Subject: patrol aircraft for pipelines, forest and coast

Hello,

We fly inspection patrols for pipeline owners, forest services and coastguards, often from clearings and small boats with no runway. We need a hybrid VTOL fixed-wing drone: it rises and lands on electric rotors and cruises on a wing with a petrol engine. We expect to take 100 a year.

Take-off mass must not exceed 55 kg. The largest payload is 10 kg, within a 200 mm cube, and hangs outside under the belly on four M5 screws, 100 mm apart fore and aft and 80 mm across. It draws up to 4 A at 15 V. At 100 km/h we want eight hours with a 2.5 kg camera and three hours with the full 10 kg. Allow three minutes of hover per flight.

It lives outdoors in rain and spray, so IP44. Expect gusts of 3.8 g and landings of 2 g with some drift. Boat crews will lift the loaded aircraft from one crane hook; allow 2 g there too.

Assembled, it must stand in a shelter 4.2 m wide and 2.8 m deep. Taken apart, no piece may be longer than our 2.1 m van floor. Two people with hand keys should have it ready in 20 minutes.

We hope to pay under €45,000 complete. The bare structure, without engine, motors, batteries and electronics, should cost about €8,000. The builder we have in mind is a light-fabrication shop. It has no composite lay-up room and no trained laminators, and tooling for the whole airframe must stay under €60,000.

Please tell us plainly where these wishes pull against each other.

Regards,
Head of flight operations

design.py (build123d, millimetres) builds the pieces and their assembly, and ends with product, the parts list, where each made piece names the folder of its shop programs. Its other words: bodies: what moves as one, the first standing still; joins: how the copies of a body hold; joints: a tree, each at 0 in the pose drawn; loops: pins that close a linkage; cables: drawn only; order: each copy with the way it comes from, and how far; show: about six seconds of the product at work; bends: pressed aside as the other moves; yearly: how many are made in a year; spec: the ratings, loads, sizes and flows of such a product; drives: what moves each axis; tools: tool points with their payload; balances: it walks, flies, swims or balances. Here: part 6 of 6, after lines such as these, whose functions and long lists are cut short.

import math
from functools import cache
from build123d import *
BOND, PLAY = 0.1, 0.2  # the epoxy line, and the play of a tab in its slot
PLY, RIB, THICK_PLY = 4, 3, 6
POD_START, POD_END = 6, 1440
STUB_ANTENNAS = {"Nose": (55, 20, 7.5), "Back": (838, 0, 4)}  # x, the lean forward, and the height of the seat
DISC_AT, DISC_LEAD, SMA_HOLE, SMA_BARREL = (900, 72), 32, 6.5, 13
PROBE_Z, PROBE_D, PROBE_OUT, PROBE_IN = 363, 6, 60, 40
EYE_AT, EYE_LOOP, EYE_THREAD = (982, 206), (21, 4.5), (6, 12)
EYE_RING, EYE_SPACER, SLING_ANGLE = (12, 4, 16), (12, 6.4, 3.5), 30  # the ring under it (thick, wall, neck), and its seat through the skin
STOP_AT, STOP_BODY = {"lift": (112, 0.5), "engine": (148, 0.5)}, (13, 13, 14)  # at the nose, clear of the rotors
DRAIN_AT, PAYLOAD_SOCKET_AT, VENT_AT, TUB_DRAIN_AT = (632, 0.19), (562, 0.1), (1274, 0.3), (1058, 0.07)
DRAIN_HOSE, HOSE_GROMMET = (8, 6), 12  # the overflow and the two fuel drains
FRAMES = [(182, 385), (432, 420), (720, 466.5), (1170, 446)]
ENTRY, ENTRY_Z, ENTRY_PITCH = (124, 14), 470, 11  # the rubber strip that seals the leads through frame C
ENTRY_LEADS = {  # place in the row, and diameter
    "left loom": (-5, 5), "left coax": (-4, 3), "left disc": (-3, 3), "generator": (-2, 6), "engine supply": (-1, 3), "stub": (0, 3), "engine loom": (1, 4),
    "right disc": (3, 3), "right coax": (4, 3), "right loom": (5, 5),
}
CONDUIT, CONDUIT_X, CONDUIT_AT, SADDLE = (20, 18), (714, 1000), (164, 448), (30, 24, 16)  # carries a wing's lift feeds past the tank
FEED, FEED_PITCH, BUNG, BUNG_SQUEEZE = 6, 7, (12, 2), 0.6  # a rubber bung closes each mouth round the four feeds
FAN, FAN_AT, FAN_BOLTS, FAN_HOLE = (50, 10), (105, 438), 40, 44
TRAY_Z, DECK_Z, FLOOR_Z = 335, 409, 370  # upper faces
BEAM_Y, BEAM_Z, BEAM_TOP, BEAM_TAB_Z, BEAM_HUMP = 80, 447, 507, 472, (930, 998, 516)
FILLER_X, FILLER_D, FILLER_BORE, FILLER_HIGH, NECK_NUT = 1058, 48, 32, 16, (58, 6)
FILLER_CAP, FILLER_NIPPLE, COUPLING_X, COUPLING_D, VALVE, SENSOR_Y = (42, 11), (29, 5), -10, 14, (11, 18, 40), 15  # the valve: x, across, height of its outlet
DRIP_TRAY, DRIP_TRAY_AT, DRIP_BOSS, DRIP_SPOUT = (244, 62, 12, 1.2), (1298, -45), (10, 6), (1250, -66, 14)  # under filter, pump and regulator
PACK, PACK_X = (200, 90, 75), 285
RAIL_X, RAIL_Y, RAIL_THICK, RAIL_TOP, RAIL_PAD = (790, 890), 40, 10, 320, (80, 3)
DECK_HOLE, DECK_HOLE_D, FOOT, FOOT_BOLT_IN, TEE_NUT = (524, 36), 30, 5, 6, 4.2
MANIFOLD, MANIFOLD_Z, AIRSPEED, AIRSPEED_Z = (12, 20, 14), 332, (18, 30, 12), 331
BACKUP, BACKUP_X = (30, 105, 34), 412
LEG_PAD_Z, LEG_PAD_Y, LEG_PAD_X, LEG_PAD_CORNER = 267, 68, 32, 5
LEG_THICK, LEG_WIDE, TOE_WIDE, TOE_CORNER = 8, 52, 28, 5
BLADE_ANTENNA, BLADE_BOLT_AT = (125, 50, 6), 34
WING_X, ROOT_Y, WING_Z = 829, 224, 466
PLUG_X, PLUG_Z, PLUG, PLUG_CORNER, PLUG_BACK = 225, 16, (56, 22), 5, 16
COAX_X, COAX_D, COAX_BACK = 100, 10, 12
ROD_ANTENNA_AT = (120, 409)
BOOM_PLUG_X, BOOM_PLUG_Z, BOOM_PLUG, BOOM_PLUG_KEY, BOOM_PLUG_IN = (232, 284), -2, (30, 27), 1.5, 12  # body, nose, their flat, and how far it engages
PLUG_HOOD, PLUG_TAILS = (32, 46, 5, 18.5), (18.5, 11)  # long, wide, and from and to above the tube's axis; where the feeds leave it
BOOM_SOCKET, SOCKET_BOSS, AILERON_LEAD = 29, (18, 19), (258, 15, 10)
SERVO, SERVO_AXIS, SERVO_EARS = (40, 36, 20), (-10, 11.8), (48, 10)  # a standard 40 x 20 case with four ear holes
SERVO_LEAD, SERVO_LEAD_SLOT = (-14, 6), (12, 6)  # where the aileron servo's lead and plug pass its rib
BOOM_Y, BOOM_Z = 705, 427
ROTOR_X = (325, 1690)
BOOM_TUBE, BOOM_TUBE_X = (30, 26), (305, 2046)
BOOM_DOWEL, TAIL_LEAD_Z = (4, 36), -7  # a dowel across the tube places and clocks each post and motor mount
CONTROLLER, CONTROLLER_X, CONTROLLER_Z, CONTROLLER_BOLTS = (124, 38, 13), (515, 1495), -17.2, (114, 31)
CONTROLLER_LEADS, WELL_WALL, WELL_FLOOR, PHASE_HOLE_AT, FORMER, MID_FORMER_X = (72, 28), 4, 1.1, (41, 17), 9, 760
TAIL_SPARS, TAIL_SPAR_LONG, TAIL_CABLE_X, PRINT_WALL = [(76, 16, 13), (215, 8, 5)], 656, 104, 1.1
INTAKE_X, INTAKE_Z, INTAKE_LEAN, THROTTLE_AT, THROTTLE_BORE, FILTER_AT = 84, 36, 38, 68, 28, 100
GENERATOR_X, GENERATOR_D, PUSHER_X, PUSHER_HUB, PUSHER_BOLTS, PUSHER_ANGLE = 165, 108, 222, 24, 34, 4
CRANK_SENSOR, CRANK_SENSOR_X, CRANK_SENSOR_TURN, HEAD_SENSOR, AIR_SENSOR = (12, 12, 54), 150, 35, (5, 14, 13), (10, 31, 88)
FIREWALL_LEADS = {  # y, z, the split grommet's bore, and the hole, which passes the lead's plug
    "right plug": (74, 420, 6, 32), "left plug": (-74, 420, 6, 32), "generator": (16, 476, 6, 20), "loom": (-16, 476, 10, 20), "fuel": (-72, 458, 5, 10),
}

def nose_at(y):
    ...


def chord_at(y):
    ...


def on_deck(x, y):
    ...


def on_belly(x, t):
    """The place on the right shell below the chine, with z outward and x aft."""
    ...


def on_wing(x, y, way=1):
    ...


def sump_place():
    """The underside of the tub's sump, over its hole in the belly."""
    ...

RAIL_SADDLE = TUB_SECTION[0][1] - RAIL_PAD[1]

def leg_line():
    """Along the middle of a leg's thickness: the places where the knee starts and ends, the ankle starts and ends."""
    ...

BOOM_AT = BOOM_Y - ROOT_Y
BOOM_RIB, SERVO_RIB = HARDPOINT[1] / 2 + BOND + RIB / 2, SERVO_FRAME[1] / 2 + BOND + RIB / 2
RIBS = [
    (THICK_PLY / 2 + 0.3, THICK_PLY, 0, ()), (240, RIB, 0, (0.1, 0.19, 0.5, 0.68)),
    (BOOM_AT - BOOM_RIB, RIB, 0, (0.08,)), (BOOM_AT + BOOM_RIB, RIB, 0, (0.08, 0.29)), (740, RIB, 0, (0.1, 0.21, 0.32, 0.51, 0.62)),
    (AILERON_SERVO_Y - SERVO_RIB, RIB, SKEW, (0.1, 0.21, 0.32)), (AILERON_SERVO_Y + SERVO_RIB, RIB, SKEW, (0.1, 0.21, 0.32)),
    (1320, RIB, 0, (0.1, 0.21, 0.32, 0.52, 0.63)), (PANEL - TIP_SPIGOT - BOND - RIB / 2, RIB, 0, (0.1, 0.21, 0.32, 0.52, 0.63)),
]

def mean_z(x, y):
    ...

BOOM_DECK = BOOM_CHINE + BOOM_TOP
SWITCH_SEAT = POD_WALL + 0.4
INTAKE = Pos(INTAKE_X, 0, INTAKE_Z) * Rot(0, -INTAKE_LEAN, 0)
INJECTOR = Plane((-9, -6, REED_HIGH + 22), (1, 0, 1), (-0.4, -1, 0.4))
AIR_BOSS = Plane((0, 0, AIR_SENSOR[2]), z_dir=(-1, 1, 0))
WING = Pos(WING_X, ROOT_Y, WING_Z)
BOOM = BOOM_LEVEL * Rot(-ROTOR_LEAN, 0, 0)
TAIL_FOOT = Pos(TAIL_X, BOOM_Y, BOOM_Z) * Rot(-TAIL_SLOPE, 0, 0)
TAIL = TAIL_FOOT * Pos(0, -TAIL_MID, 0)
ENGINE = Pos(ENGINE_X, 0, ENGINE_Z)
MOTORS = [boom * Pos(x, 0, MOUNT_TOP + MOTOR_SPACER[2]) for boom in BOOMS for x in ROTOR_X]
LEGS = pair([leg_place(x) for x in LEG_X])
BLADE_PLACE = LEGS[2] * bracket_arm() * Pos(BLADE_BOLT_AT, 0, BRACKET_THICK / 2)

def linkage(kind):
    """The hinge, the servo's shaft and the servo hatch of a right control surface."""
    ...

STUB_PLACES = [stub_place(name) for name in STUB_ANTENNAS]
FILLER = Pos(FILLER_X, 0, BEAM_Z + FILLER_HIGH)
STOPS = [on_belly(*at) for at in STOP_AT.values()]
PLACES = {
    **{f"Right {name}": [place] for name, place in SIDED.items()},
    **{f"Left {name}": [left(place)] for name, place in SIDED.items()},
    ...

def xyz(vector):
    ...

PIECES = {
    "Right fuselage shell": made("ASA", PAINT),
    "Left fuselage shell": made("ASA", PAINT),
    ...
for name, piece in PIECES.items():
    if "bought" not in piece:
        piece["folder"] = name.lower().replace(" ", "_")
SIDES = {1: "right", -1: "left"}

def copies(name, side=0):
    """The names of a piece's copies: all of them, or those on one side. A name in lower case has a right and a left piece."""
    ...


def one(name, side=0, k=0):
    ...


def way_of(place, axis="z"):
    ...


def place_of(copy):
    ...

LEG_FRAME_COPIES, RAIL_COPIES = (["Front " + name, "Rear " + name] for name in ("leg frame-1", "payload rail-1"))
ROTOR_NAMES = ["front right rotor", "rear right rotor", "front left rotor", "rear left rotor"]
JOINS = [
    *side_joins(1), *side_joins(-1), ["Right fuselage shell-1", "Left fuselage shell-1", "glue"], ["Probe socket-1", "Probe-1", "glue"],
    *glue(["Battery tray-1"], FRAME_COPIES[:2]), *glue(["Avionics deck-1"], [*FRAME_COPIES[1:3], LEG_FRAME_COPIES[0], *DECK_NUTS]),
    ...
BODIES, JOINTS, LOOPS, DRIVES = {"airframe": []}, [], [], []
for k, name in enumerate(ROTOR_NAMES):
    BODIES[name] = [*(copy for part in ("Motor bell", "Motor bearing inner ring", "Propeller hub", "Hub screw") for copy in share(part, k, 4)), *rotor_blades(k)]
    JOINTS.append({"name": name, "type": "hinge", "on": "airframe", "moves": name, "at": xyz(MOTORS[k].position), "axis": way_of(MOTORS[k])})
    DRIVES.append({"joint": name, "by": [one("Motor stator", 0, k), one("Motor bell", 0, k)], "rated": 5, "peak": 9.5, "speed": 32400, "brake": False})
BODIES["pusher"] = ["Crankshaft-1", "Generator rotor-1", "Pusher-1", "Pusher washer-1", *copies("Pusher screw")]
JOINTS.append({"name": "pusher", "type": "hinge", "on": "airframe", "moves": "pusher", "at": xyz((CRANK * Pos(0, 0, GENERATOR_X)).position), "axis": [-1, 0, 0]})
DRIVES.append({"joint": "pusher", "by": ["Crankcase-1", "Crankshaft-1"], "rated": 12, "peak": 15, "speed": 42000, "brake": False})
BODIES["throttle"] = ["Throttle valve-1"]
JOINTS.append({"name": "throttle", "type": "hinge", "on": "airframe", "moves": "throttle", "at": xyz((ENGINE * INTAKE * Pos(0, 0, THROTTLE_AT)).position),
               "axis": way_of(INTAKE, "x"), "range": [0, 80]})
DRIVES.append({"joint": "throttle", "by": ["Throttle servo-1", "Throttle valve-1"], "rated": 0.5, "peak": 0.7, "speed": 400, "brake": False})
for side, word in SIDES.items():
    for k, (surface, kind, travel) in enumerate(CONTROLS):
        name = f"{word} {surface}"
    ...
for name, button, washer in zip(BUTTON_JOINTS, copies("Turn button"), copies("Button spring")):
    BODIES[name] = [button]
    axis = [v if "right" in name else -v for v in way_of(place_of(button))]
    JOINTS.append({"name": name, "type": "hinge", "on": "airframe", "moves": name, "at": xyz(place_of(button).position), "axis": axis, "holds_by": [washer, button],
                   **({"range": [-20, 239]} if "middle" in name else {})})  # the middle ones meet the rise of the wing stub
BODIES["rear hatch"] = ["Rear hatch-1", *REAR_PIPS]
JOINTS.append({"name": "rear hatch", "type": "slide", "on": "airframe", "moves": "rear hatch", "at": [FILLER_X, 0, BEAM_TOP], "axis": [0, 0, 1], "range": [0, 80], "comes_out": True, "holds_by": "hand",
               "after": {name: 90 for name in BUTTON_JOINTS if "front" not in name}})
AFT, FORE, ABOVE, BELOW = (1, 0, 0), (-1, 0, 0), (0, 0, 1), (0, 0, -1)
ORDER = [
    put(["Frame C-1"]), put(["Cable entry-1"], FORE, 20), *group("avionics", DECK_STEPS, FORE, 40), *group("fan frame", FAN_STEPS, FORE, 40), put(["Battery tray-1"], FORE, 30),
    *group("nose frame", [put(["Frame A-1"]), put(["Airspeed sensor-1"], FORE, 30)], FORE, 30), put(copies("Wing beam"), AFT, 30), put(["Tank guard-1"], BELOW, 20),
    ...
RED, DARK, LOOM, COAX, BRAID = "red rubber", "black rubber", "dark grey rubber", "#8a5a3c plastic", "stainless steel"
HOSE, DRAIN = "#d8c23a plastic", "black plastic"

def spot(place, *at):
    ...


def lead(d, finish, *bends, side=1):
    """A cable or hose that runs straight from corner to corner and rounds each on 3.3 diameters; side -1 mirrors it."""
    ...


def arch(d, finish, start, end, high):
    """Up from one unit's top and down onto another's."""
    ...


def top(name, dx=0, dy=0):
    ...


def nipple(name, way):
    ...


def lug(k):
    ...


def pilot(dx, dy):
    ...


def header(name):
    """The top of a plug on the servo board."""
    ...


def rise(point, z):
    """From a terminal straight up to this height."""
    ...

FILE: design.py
def entry(name, before=22, after=22):
    """A lead's corners before and behind the bulkhead's rubber strip."""
    return [(FRAMES[2][0] + dx, ENTRY_LEADS[name][0] * ENTRY_PITCH, ENTRY_Z) for dx in (-before, after)]


def deck_hole(k, low, high):
    """Up through the deck, as the k-th of ten leads round its hole."""
    at = Vector(DECK_HOLE) + Vector(11, 0).rotate(Axis.Z, 36 * k)
    return [(at.X, at.Y, z) for z in (low, high)]


BRANCHES = ["contactor", "engine", "starter", "radio", "fans", "payload"]


def branch(name, way=1, tab=0):
    """A fuse's outgoing (1) or incoming (-1) terminal on the branch fuse block; the fans' has a tab for each."""
    return top("Branch fuse block", 12 * way + 4 * tab, 10 * BRANCHES.index(name) - 25)


def stop_lead(name, terminal, high):
    """From one pole of a stop switch, under the battery tray, and up through the deck. The lift stop breaks the contactor's branch, the engine stop the next two."""
    pole = BRANCHES.index(name)
    k = 2 * pole + terminal
    y, start = 28.5 - 4.5 * k, spot(STOPS[pole > 0], 6 * terminal - 3, 3 if pole > 1 else -3, -SWITCH_SEAT - STOP_BODY[2] - 4)
    return [start, (172, y, 308), (460, y, 308), *deck_hole(k + 3, 322, high)]


def rib_hole(k, share, dx=0, dz=0):
    """Just before and just after a rib's lightening hole."""
    y = RIBS[k][0]
    x = nose_at(y) + share * chord_at(y)
    return [spot(WING, x + dx, y + step, mean_z(x, y) + dz) for step in (-12, 12)]


PACK_TOP, OVER_TANK, PACK_STUD = TRAY_Z + PACK[2], BEAM_Z + 5, top("Contactor", 0, 14)
IN_STUB, IN_WING = (spot(PLACES[name][0], 0, 0, -PLUG_BACK) for name in ("Root socket", "Root plug"))


def into_socket(k, dx, dz):
    """Along the span into a boom socket's boss."""
    return [spot(WING, BOOM_PLUG_X[k] + dx, BOOM_AT - y, BOOM_PLUG_Z + SOCKET_BOSS[1] + dz) for y in (45, BOOM_RIB + RIB / 2)]


def lift_cables(side):
    """Each speed controller's own pair, from the fuse block and the bus bar to the motor. A wing's four cores are twisted together in their
    conduit with like poles opposite, so their field at the compass above is under 1 microtesla; the twist is left out"""
    run, boom, cables = lambda d, finish, *bends: lead(d, finish, *bends, side=side), lambda *at: spot(BOOM, *at), []
    (mouth, end), (y, z), (_, lead_y), (hole_x, hole_y) = CONDUIT_X, CONDUIT_AT, CONTROLLER_LEADS, PHASE_HOLE_AT
    hood, (tail_y, tail_z) = PLUG_HOOD[0] / 2, PLUG_TAILS
    for k, (aft, x, motor) in enumerate(zip((-1, 1), CONTROLLER_X, ROTOR_X)):
        near, far, plug_x, tap = x - aft * CONTROLLER_LEADS[0] / 2, x + aft * CONTROLLER_LEADS[0] / 2, WING_X + BOOM_PLUG_X[k], 1 + k + 2 * (side > 0)
        for finish, way, (start_x, start_y, start_z) in ((RED, 1, top("Fuse block", 16 * tap - 50, -10)), (DARK, -1, lug(tap))):
            up, level = aft * way, (476 if side < 0 else 484) - 3.5 * way
            core = lambda at: (at, y - FEED_PITCH / 2 * aft, z + FEED_PITCH / 2 * up)
            over = [(670 + 8 * k, 105, level)] if side > 0 else []
            cables += [
                run(FEED, finish, *rise((start_x, side * start_y, start_z), level), *over, core(mouth - 19), core(end + 13), (IN_STUB.X + 6 * aft, y + 4, IN_STUB.Z + 5 * up), IN_STUB + (6 * aft, 0, 5 * up)),
                run(FEED, finish, IN_WING + (6 * aft, 0, 5 * up), *rib_hole(1, 0.5, 3.2 * aft, 3.2 * up), *into_socket(k, 3.2 * way, 2)),
                run(FEED, finish, *(boom(plug_x + aft * (hood + dx), way * tail_y, tail_z) for dx in (0, 8)), boom(plug_x + aft * 55, way * 23, 1),
                    boom(near - aft * 14, way * 23, 1), boom(near + aft, way * lead_y / 2, CONTROLLER_Z)),
            ]
        cables += [
            run(3, LOOM, IN_WING + (19 * aft, 0, 4), *rib_hole(1, 0.5, 9.5 * aft, 4), *into_socket(k, 0, -3.5)),
            run(2, LOOM, *(boom(plug_x + aft * (hood + dx), 12, 16.5) for dx in (0, 8)), boom(plug_x + aft * 55, 23, 9), boom(near - aft * 6, 23, 9),
                boom(near + aft * 4, lead_y / 2, CONTROLLER_Z)),
        ]
        for way, high, dx in ((1, 1, 2.6), (1, 7, -2.6), (-1, 4, 0)):
            under = motor - aft * (hole_x + dx)
            cables.append(run(5, DARK, boom(far + aft * dx, way * lead_y / 2, CONTROLLER_Z), boom(far + aft * (3 + dx), way * 23, high), boom(under - aft * 45, way * 23, high),
                              boom(under, way * hole_y, high + 4), boom(under, way * hole_y, BOOM_DECK + 6)))
    return cables


def side_cables(side):
    run, word = lambda d, finish, *bends: lead(d, finish, *bends, side=side), SIDES[side]
    flip = lambda *points: [(x, side * y, z) for x, y, z in points]
    bay, tail_bay, rod, disc = linkage("wing")[2], linkage("tail")[2], WING * on_wing(*ROD_ANTENNA_AT), on_deck(*DISC_AT)
    coax_socket, coax_plug = (spot(PLACES[name][0], 0, 0, -COAX_BACK) for name in ("Coax socket", "Coax plug"))
    loom, plug_x, port = IN_STUB + (-19, 0, -4), WING_X + BOOM_PLUG_X[1], PLACES["Static port"][0]
    manifold = PLACES["Static manifold"][0] * Pos(0, MANIFOLD[1] / 2, MANIFOLD[2] / 2)
    return [
        *lift_cables(side),
        run(5, LOOM, *flip(*rise(header(f"{word} wing"), ENTRY_Z - 8), *entry(f"{word} loom", 26)), (790, 55, OVER_TANK), (1002, 48, OVER_TANK), (loom.X, 52, loom.Z), loom),
        run(3, LOOM, IN_WING + (19, 0, -4), *rib_hole(1, 0.5, 9.5, -4), *(spot(WING, AILERON_LEAD[0], BOOM_AT + y, AILERON_LEAD[1]) for y in (-60, 30)), *rib_hole(4, 0.62),
            spot(bay, SERVO_LEAD[0], -70, 12.6), spot(bay, SERVO_LEAD[0], -24, 12.6)),
        run(3, LOOM, *((x, BOOM_Y, BOOM_Z + z) for x, z in ((plug_x, BOOM_TUBE[0] / 2), (plug_x, TAIL_LEAD_Z), (BOOM_TUBE_X[1] - 22, TAIL_LEAD_Z)))),
        run(3, LOOM, (BOOM_TUBE_X[1] + 16, BOOM_Y, BOOM_Z), spot(TAIL_FOOT, TAIL_CABLE_X, 0, 0), spot(TAIL, TAIL_CABLE_X, -13, -3), spot(tail_bay, -SERVO[0] / 2, -13, 9)),
        run(3, COAX, *flip(*rise(top("Radio", 40, side * 8), 494), (640, side * 44, 494), *entry(f"{word} coax")), (coax_socket.X, 44, coax_socket.Z), coax_socket),
        run(3, COAX, coax_plug, *rib_hole(1, 0.19), spot(rod, 0, 0, -SMA_BARREL - 16), spot(rod, 0, 0, -SMA_BARREL)),
        run(3, LOOM, spot(disc, DISC_LEAD, 0, 0), spot(disc, DISC_LEAD, 0, -22), *flip(*entry(f"{word} disc", 18, 120)[::-1], *rise(pilot(10, side * 16), ENTRY_Z)[::-1])),
        run(4, "clear", spot(port, 0, 0, -12), spot(port, 0, 0, -30), spot(manifold, 0, 30, 0), manifold.position),
        lead(2, RED, *rise((FRAMES[1][0] - 7, side * FAN_AT[0], FAN_AT[1] + FAN[0] / 2), 474), *([(436, 0, 498), (470, 60, 490)] if side < 0 else []), *rise(branch("fans", 1, -side), 474)[::-1]),
    ]


def firewall(name, inside, outside, k=None):
    """A lead's corners before and behind its grommet; k is its place among the six of the engine's loom."""
    at = Vector(FIREWALL_LEADS[name][:2]) + (Vector(3.2, 0).rotate(Axis.Z, 60 * k) if k is not None else Vector())
    return (POD_END - inside, at.X, at.Y), (POD_END + outside, at.X, at.Y)


def down_the_leg():
    """A hose's corners from inside the right shell, through its grommet and down the inner face of the rear leg."""
    grommet, shin = on_belly(*VENT_AT), LEGS[1] * leg_line()[1]
    return [spot(grommet, 0, 0, -22), spot(grommet, 0, 0, 28), *(spot(shin, x, 0, -(LEG_THICK + DRAIN_HOSE[0]) / 2 - PLAY) for x in (70, 150))]

def engine_cables():
    throttle, crank = ENGINE * INTAKE, PLACES["Crank sensor"][0]
    injector, filter_in, regulator_out = throttle * INJECTOR.location, nipple("Fuel filter", -1), nipple("Fuel regulator", 1)
    reach, level, over = FILLER_NIPPLE[0], FILLER.position.Z + FILLER_NIPPLE[1], FILLER.position.Z + VALVE[2]
    from_head = lambda head, side: [(1478, side * 22, 481), (1496, side * 70, 484), spot(head, 0, -40, 30), spot(head, 0, 0, 30), spot(head, 0, 0, HEAD_SENSOR[1])]
    loom = [
        [spot(throttle, x, y, THROTTLE_AT - 5) for x, y in ((-25, 48), (40, 42), (40, 10))],
        [spot(throttle * AIR_BOSS.location, 0, 0, AIR_SENSOR[1] + z) for z in (18, 0)],
        [spot(injector, -28, 0, 26), spot(injector, -7, 0, 26)],
        from_head(PLACES["Head sensor"][1], -1),
        [(1505, -46, 478), (1595, -46, 478), spot(crank, 8 - CRANK_SENSOR[2], 0, CRANK_SENSOR_X)],
        from_head(PLACES["Head sensor"][0], 1),
    ]
    return [
        *(lead(6, BRAID, *rise(top("Ignition unit", dx, -20), FIREWALL_LEADS[name][1]), *firewall(name, 30, 16), spot(plug, 0, 52, 31), spot(plug, 0, 24, 31))
          for plug, name, dx in zip(PLACES["Spark plug"], ("right plug", "left plug"), (10, -10))),
        lead(5, HOSE, (FILLER_X, -reach, level), (FILLER_X, -52, level), (1100, -52, OVER_TANK), (filter_in[0], filter_in[1], OVER_TANK), filter_in),
        lead(5, HOSE, nipple("Fuel filter", 1), nipple("Fuel pump", -1)), lead(5, HOSE, nipple("Fuel pump", 1), nipple("Fuel regulator", -1)),
        lead(5, HOSE, regulator_out, (1408, *regulator_out[1:]), *firewall("fuel", 34, 22), spot(injector, 0, 0, 80), spot(injector, 0, 0, 34)),
        lead(5, HOSE, *rise(top("Fuel regulator"), OVER_TANK), (1185, 52, OVER_TANK), (1100, 52, OVER_TANK), (FILLER_X, 52, level), (FILLER_X, reach, level)),
        lead(DRAIN_HOSE[0], DRAIN, (FILLER_X + reach, 0, over), (1192, 0, over), (VENT_AT[0], 100, 440), (VENT_AT[0], 100, 358), *down_the_leg()),
        lead(DRAIN_HOSE[0], DRAIN, (DRIP_SPOUT[0], -DRIP_SPOUT[1], FLOOR_Z - DRIP_SPOUT[2]), *down_the_leg(), side=-1),
        lead(DRAIN_HOSE[0], DRAIN, spot(PLACES["Tub drain"][0], 0, 0, -13), spot(sump_place(), 0, 0, -45)),
        lead(2, LOOM, *rise((FILLER_X, SENSOR_Y, FILLER.position.Z + FILLER_CAP[1] + 4), over), (1185, SENSOR_Y, over), *rise(top("Engine controller", -25, 14), 485)[::-1]),
        lead(6, DARK, *rise(top("Power unit", 48, 24), 494), (620, -22, 494), *entry("generator", 40), (790, -20, OVER_TANK), (980, -20, OVER_TANK), (1020, -36, OVER_TANK), (1080, -36, OVER_TANK), (1185, 0, OVER_TANK),
             *firewall("generator", 60, 40), (1520, 46, 480), (1595, 46, 480), spot(ENGINE, GENERATOR_X, 27, 27)),
        lead(4, LOOM, pilot(26, 11), *entry("engine loom"), (790, 18, OVER_TANK), (980, 18, OVER_TANK), (1020, 34, OVER_TANK), *rise(top("Engine controller", -25, -6), OVER_TANK)[::-1]),
        lead(3, RED, *stop_lead("engine", 1, 456), (620, -11, 460), *entry("engine supply", 45), (790, -8, OVER_TANK), (975, 10, OVER_TANK + 4), (1022, 31.5, OVER_TANK + 4), (1090, 29.5, OVER_TANK + 4),
             *rise(top("Engine controller", -15, -14), OVER_TANK)[::-1]),
        arch(4, LOOM, top("Engine controller", 30, 14), top("Ignition unit", -28, 14), 415),
        *(arch(2, finish, top("Engine controller", 10 + dx, -20), top("Fuel pump", dx), 428) for finish, dx in ((RED, -3), (DARK, 3))),
        *(lead(3, LOOM, *rise(top("Engine controller", 30 - 6 * k, -6), 478), *firewall("loom", 40, 16, k), *ends) for k, ends in enumerate(loom)),
    ]


# Rails. 52 V, 190 A in hover, 390 A at full thrust and 480 A at the motors' peak torque: two lift packs in series, through the 500 A contactor and fuse to the
#   fuse block and back by the bus bar (2 AWG). Each speed controller has its own 100 A slow fuse and its own pair (8 AWG) through 150 A contacts at wing root
#   and boom: 48 A in hover, 120 A at peak. It drives its lift motor by three phases (10 AWG). All of these leads are silicone, for 200 C.
#   The starter-generator (500 W) feeds the power unit, which charges the backup pack and the lift packs. Its lead lands, through the 40 A charge fuse, on the
#   packs' own stud of the contactor, so with the lift stop off nothing feeds the speed controllers. By the same lead the packs crank the engine, with the rotors
#   dead, when the autopilot commands it and the starter relay is in.
# 15 V, from three converters of the power unit that each limit their own current, by the branch fuse block; the backup pack stands behind the first two on diodes.
#   Flight, 7 A: the contactor's coil (1 A fuse) through the lift stop; the engine controller (5 A) through one pole of the engine stop, and the starter relay's
#   coil (1 A) through the other. The engine controller feeds ignition unit, fuel pump, injector and throttle servo, times spark and injection by the crank sensor,
#   trims them by the two head sensors and the air sensor, and reads the tank's level. The autopilot can stop rotors or engine by radio too.
#   Link, 3 A: the radio (3 A) and the two fans (1 A). Payload, 6 A: only its socket (5 A); its data go to the radio through isolating transformers.
# 8 V, 20 A from each of the power unit's two regulators, joined by diodes: the servo board, and from it each servo (4.5 A stalled) through its own 5 A fuse
#   and its own pair in the wing looms, which also carry the speed controllers' signals.
# 5 V, 3 A from the power unit: autopilot, and from it the satellite receivers, the airspeed sensor and the current sensor. The servo board's 5 V, 0.25 A
#   backs up the autopilot's core.
# Fuel goes in by the dry-break coupling on the filler cap, runs from the clunk through filter, pump and regulator to the injector, and back from the regulator.
#   The tank breathes through its float valve. When it is full, or its fuel swells, the relief valve beside that spills down the right rear leg: at 2 l/min the
#   bladder sees under 0.05 bar. Drips at the cap and a weep of the bladder run into the tub, and those at the hose joints into the drip tray; the tub drains
#   under the belly, the tray down the left rear leg. Both legs' hoses end 0.2 m below the mufflers. The fuel bay has its own louvres, and drains for water.
# Air for the avionics comes in under the nose, the fans blow it along the two heat sinks, and it leaves by the front louvres. The probe gives the airspeed sensor
#   total pressure; the two static ports give it and the barometer static pressure.
# A loom or coaxial lead is drawn as one cable; the keyed plugs at the units, the sleeves at the holes in plywood, the cable ties and the hoses' ear clamps are left out
MANIFOLD_X = FRAMES[1][0] + (PLY + MANIFOLD[0]) / 2
AIRSPEED_X = FRAMES[0][0] - (PLY + AIRSPEED[2]) / 2
CABLES = [
    arch(11, DARK, (374, 40, PACK_TOP), (374, -40, PACK_TOP), 448), arch(11, RED, (374, 76, PACK_TOP), PACK_STUD, 518),
    lead(11, RED, top("Contactor", 24, -18), *rise(top("Main fuse", -26), top("Contactor")[2])[::-1]), arch(11, RED, top("Main fuse", 28), top("Fuse block", 0, 14), 479),
    arch(11, DARK, (374, -76, PACK_TOP), lug(0), 492),
    arch(4, RED, top("Power unit", 58, 0), top("Charge fuse", 14), 472), lead(4, RED, *rise(top("Charge fuse", -14), 502), (494, -8, 502), PACK_STUD),
    arch(4, DARK, top("Power unit", 50, -16), lug(5), 492),
    arch(4, RED, (BACKUP_X, -40, TRAY_Z + BACKUP[2]), top("Power unit", -45, 24), 478), arch(6, RED, top("Power unit", 30, 24), header("supply"), 504),
    *(arch(3, RED, top("Power unit", 8 * k, 24), branch(name, -1), 486 + 4 * k) for k, name in enumerate(("payload", "radio", "engine"))),
    arch(3, RED, branch("radio"), top("Radio", 20, 24), 466), arch(4, LOOM, top("Power unit", 38, 16), pilot(-10, -16), 468),
    *(lead(3, RED, *stop_lead(name, 0, 470 + 4 * k), *rise(branch(name), 470 + 4 * k)[::-1]) for k, name in enumerate(BRANCHES[:3])),
    lead(3, RED, *stop_lead("contactor", 1, 492), *rise(top("Contactor", 22, 8), 492)[::-1]),
    lead(3, RED, *stop_lead("starter", 1, 466), *rise(top("Power unit", -10, 24), 466)[::-1]),
    arch(2, LOOM, top("Main fuse", 5, 8), pilot(-28, -16), 450), arch(3, LOOM, top("Satellite receiver", 20, -8), pilot(-28, 0), 450),
    arch(3, LOOM, top("Radio", 30, -24), pilot(-28, 16), 458), arch(4, LOOM, header("autopilot"), pilot(-10, 16), 452),
    lead(3, COAX, spot(STUB_PLACES[0], 0, 0, -SMA_BARREL), spot(STUB_PLACES[0], 0, 0, -40), (300, 0, 532), *rise(top("Satellite receiver", -12, -14), 528)[::-1]),
    lead(3, COAX, spot(STUB_PLACES[1], 0, 0, -SMA_BARREL), (STUB_ANTENNAS["Back"][0], 0, ENTRY_Z), entry("stub", 60)[0], *rise(top("Satellite receiver", 10), ENTRY_Z)[::-1]),
    lead(3, COAX, *rise(top("Radio", 50, -8), 462), *deck_hole(0, 360, 462)[::-1], (612, -66, 352), *(spot(PLACES["Skin grommet"][0], 0, 0, z) for z in (-14, 16)),
         (DRAIN_AT[0], -115, 268), spot(BLADE_PLACE, -5, 0, 3) - (50, 0, 0), spot(BLADE_PLACE, -5, 0, 3) - (BLADE_ANTENNA[1] / 2, 0, 0)),
    *(lead(3, finish, *rise(start, 462), *deck_hole(k, 350, 462)[::-1], *(spot(PLACES["Payload socket"][0], 0, y, z) for z in (-40, -14)))
      for finish, start, k, y in ((RED, branch("payload"), 1, 2), (LOOM, top("Radio", 20, -16), 2, -2))),
    lead(5, "clear", (PROBE_IN, 0, PROBE_Z), (90, 0, PROBE_Z), (130, 0, AIRSPEED_Z), (AIRSPEED_X - AIRSPEED[2] / 2, 0, AIRSPEED_Z)),
    arch(4, "clear", (MANIFOLD_X, 0, MANIFOLD_Z - MANIFOLD[2] / 2), (AIRSPEED_X, 0, AIRSPEED_Z - AIRSPEED[0] / 2), 305),
    lead(4, "clear", (MANIFOLD_X + MANIFOLD[0] / 2, 0, MANIFOLD_Z), *deck_hole(9, MANIFOLD_Z, 454), *rise(pilot(-20, 8), 454)[::-1]),
    lead(3, LOOM, (AIRSPEED_X, 0, AIRSPEED_Z + AIRSPEED[0] / 2), (AIRSPEED_X, 0, 425), (300, -8, 524), *rise(pilot(-10, -6), 514)[::-1]),
    *side_cables(1), *side_cables(-1), *engine_cables(),
]

ALL_ROTORS = lambda turn: {name: turn * way for name, way in zip(ROTOR_NAMES, (1, -1, -1, 1))}
surfaces = lambda roll, right, left_: {"right aileron": roll, "left aileron": -roll, "right ruddervator": right, "left ruddervator": left_}

product = {
    "name": "Hybrid VTOL fixed-wing drone",
    "yearly": 100,
    "pieces": PIECES, "bodies": BODIES, "joins": JOINS, "joints": JOINTS, "loops": LOOPS, "drives": DRIVES, "cables": CABLES, "order": ORDER,
    "bends": [list(pair_) for pair_ in zip(copies("Detent pip"), copies("Turn button"))],
    "balances": True,  # it flies
    # Empty it weighs 41 kg with its harness, which leaves 14 of the 55 kg for fuel and payload together: 10 kg of payload with 5 l, or 3 kg with a full tank.
    # The centre of gravity lies at x 982 at 55 kg with full payload, and at 1020 with neither fuel nor payload; the rotors' centre is at 1008.
    "tools": [{"on": RAIL_COPIES[0], "at": [sum(RAIL_X) / 2, 0, LEG_PAD_Z], "payload_kg": 10}],
    "show": [
        {"move": ALL_ROTORS(1080), "seconds": 1.5, "steady": True},
        {"move": {**ALL_ROTORS(1800), "pusher": 720, "throttle": 80}, "seconds": 1.2, "steady": True},
        {"move": {"pusher": 1440, **surfaces(20, 25, -25)}, "seconds": 1, "steady": True},
        {"move": {"pusher": 2160, **surfaces(-20, -25, 25)}, "seconds": 1.2, "steady": True},
        {"move": {**ALL_ROTORS(2520), "pusher": 2880, "throttle": 0, **surfaces(0, 0, 0)}, "seconds": 1.2, "steady": True},
    ],
    "spec": {
        "size": [2540, 3800, 790], "grams": 35000, "volts": 52, "ip": 44,
        "hot": {**dict.fromkeys(copies("Cylinder"), 180), **dict.fromkeys(copies("Muffler"), 350)},
        "loads": [  # full thrust of rotors and pusher, the payload at 3.8 g, and the whole aircraft hoisted at 2 g on slings to one hook
            *({"on": copy, "newtons": 220, "way": way_of(motor), "at": xyz(motor.position)} for copy, motor in zip(copies("Motor mount"), MOTORS)),
            {"on": "Crankcase-1", "newtons": 250, "way": list(FORE), "at": xyz(ENGINE.position)},
            *({"on": copy, "newtons": 190, "way": list(BELOW), "at": [x, 0, RAIL_SADDLE]} for copy, x in zip(RAIL_COPIES, RAIL_X)),
            *({"on": one("Eye", side), "newtons": 625, "way": way_of(Rot(side * SLING_ANGLE, 0, 0)), "at": xyz(spot(place_of(one("Eye", side)), 0, 0, EYE_LOOP[0] - EYE_LOOP[1]))} for side in SIDES),
        ],
    },
}
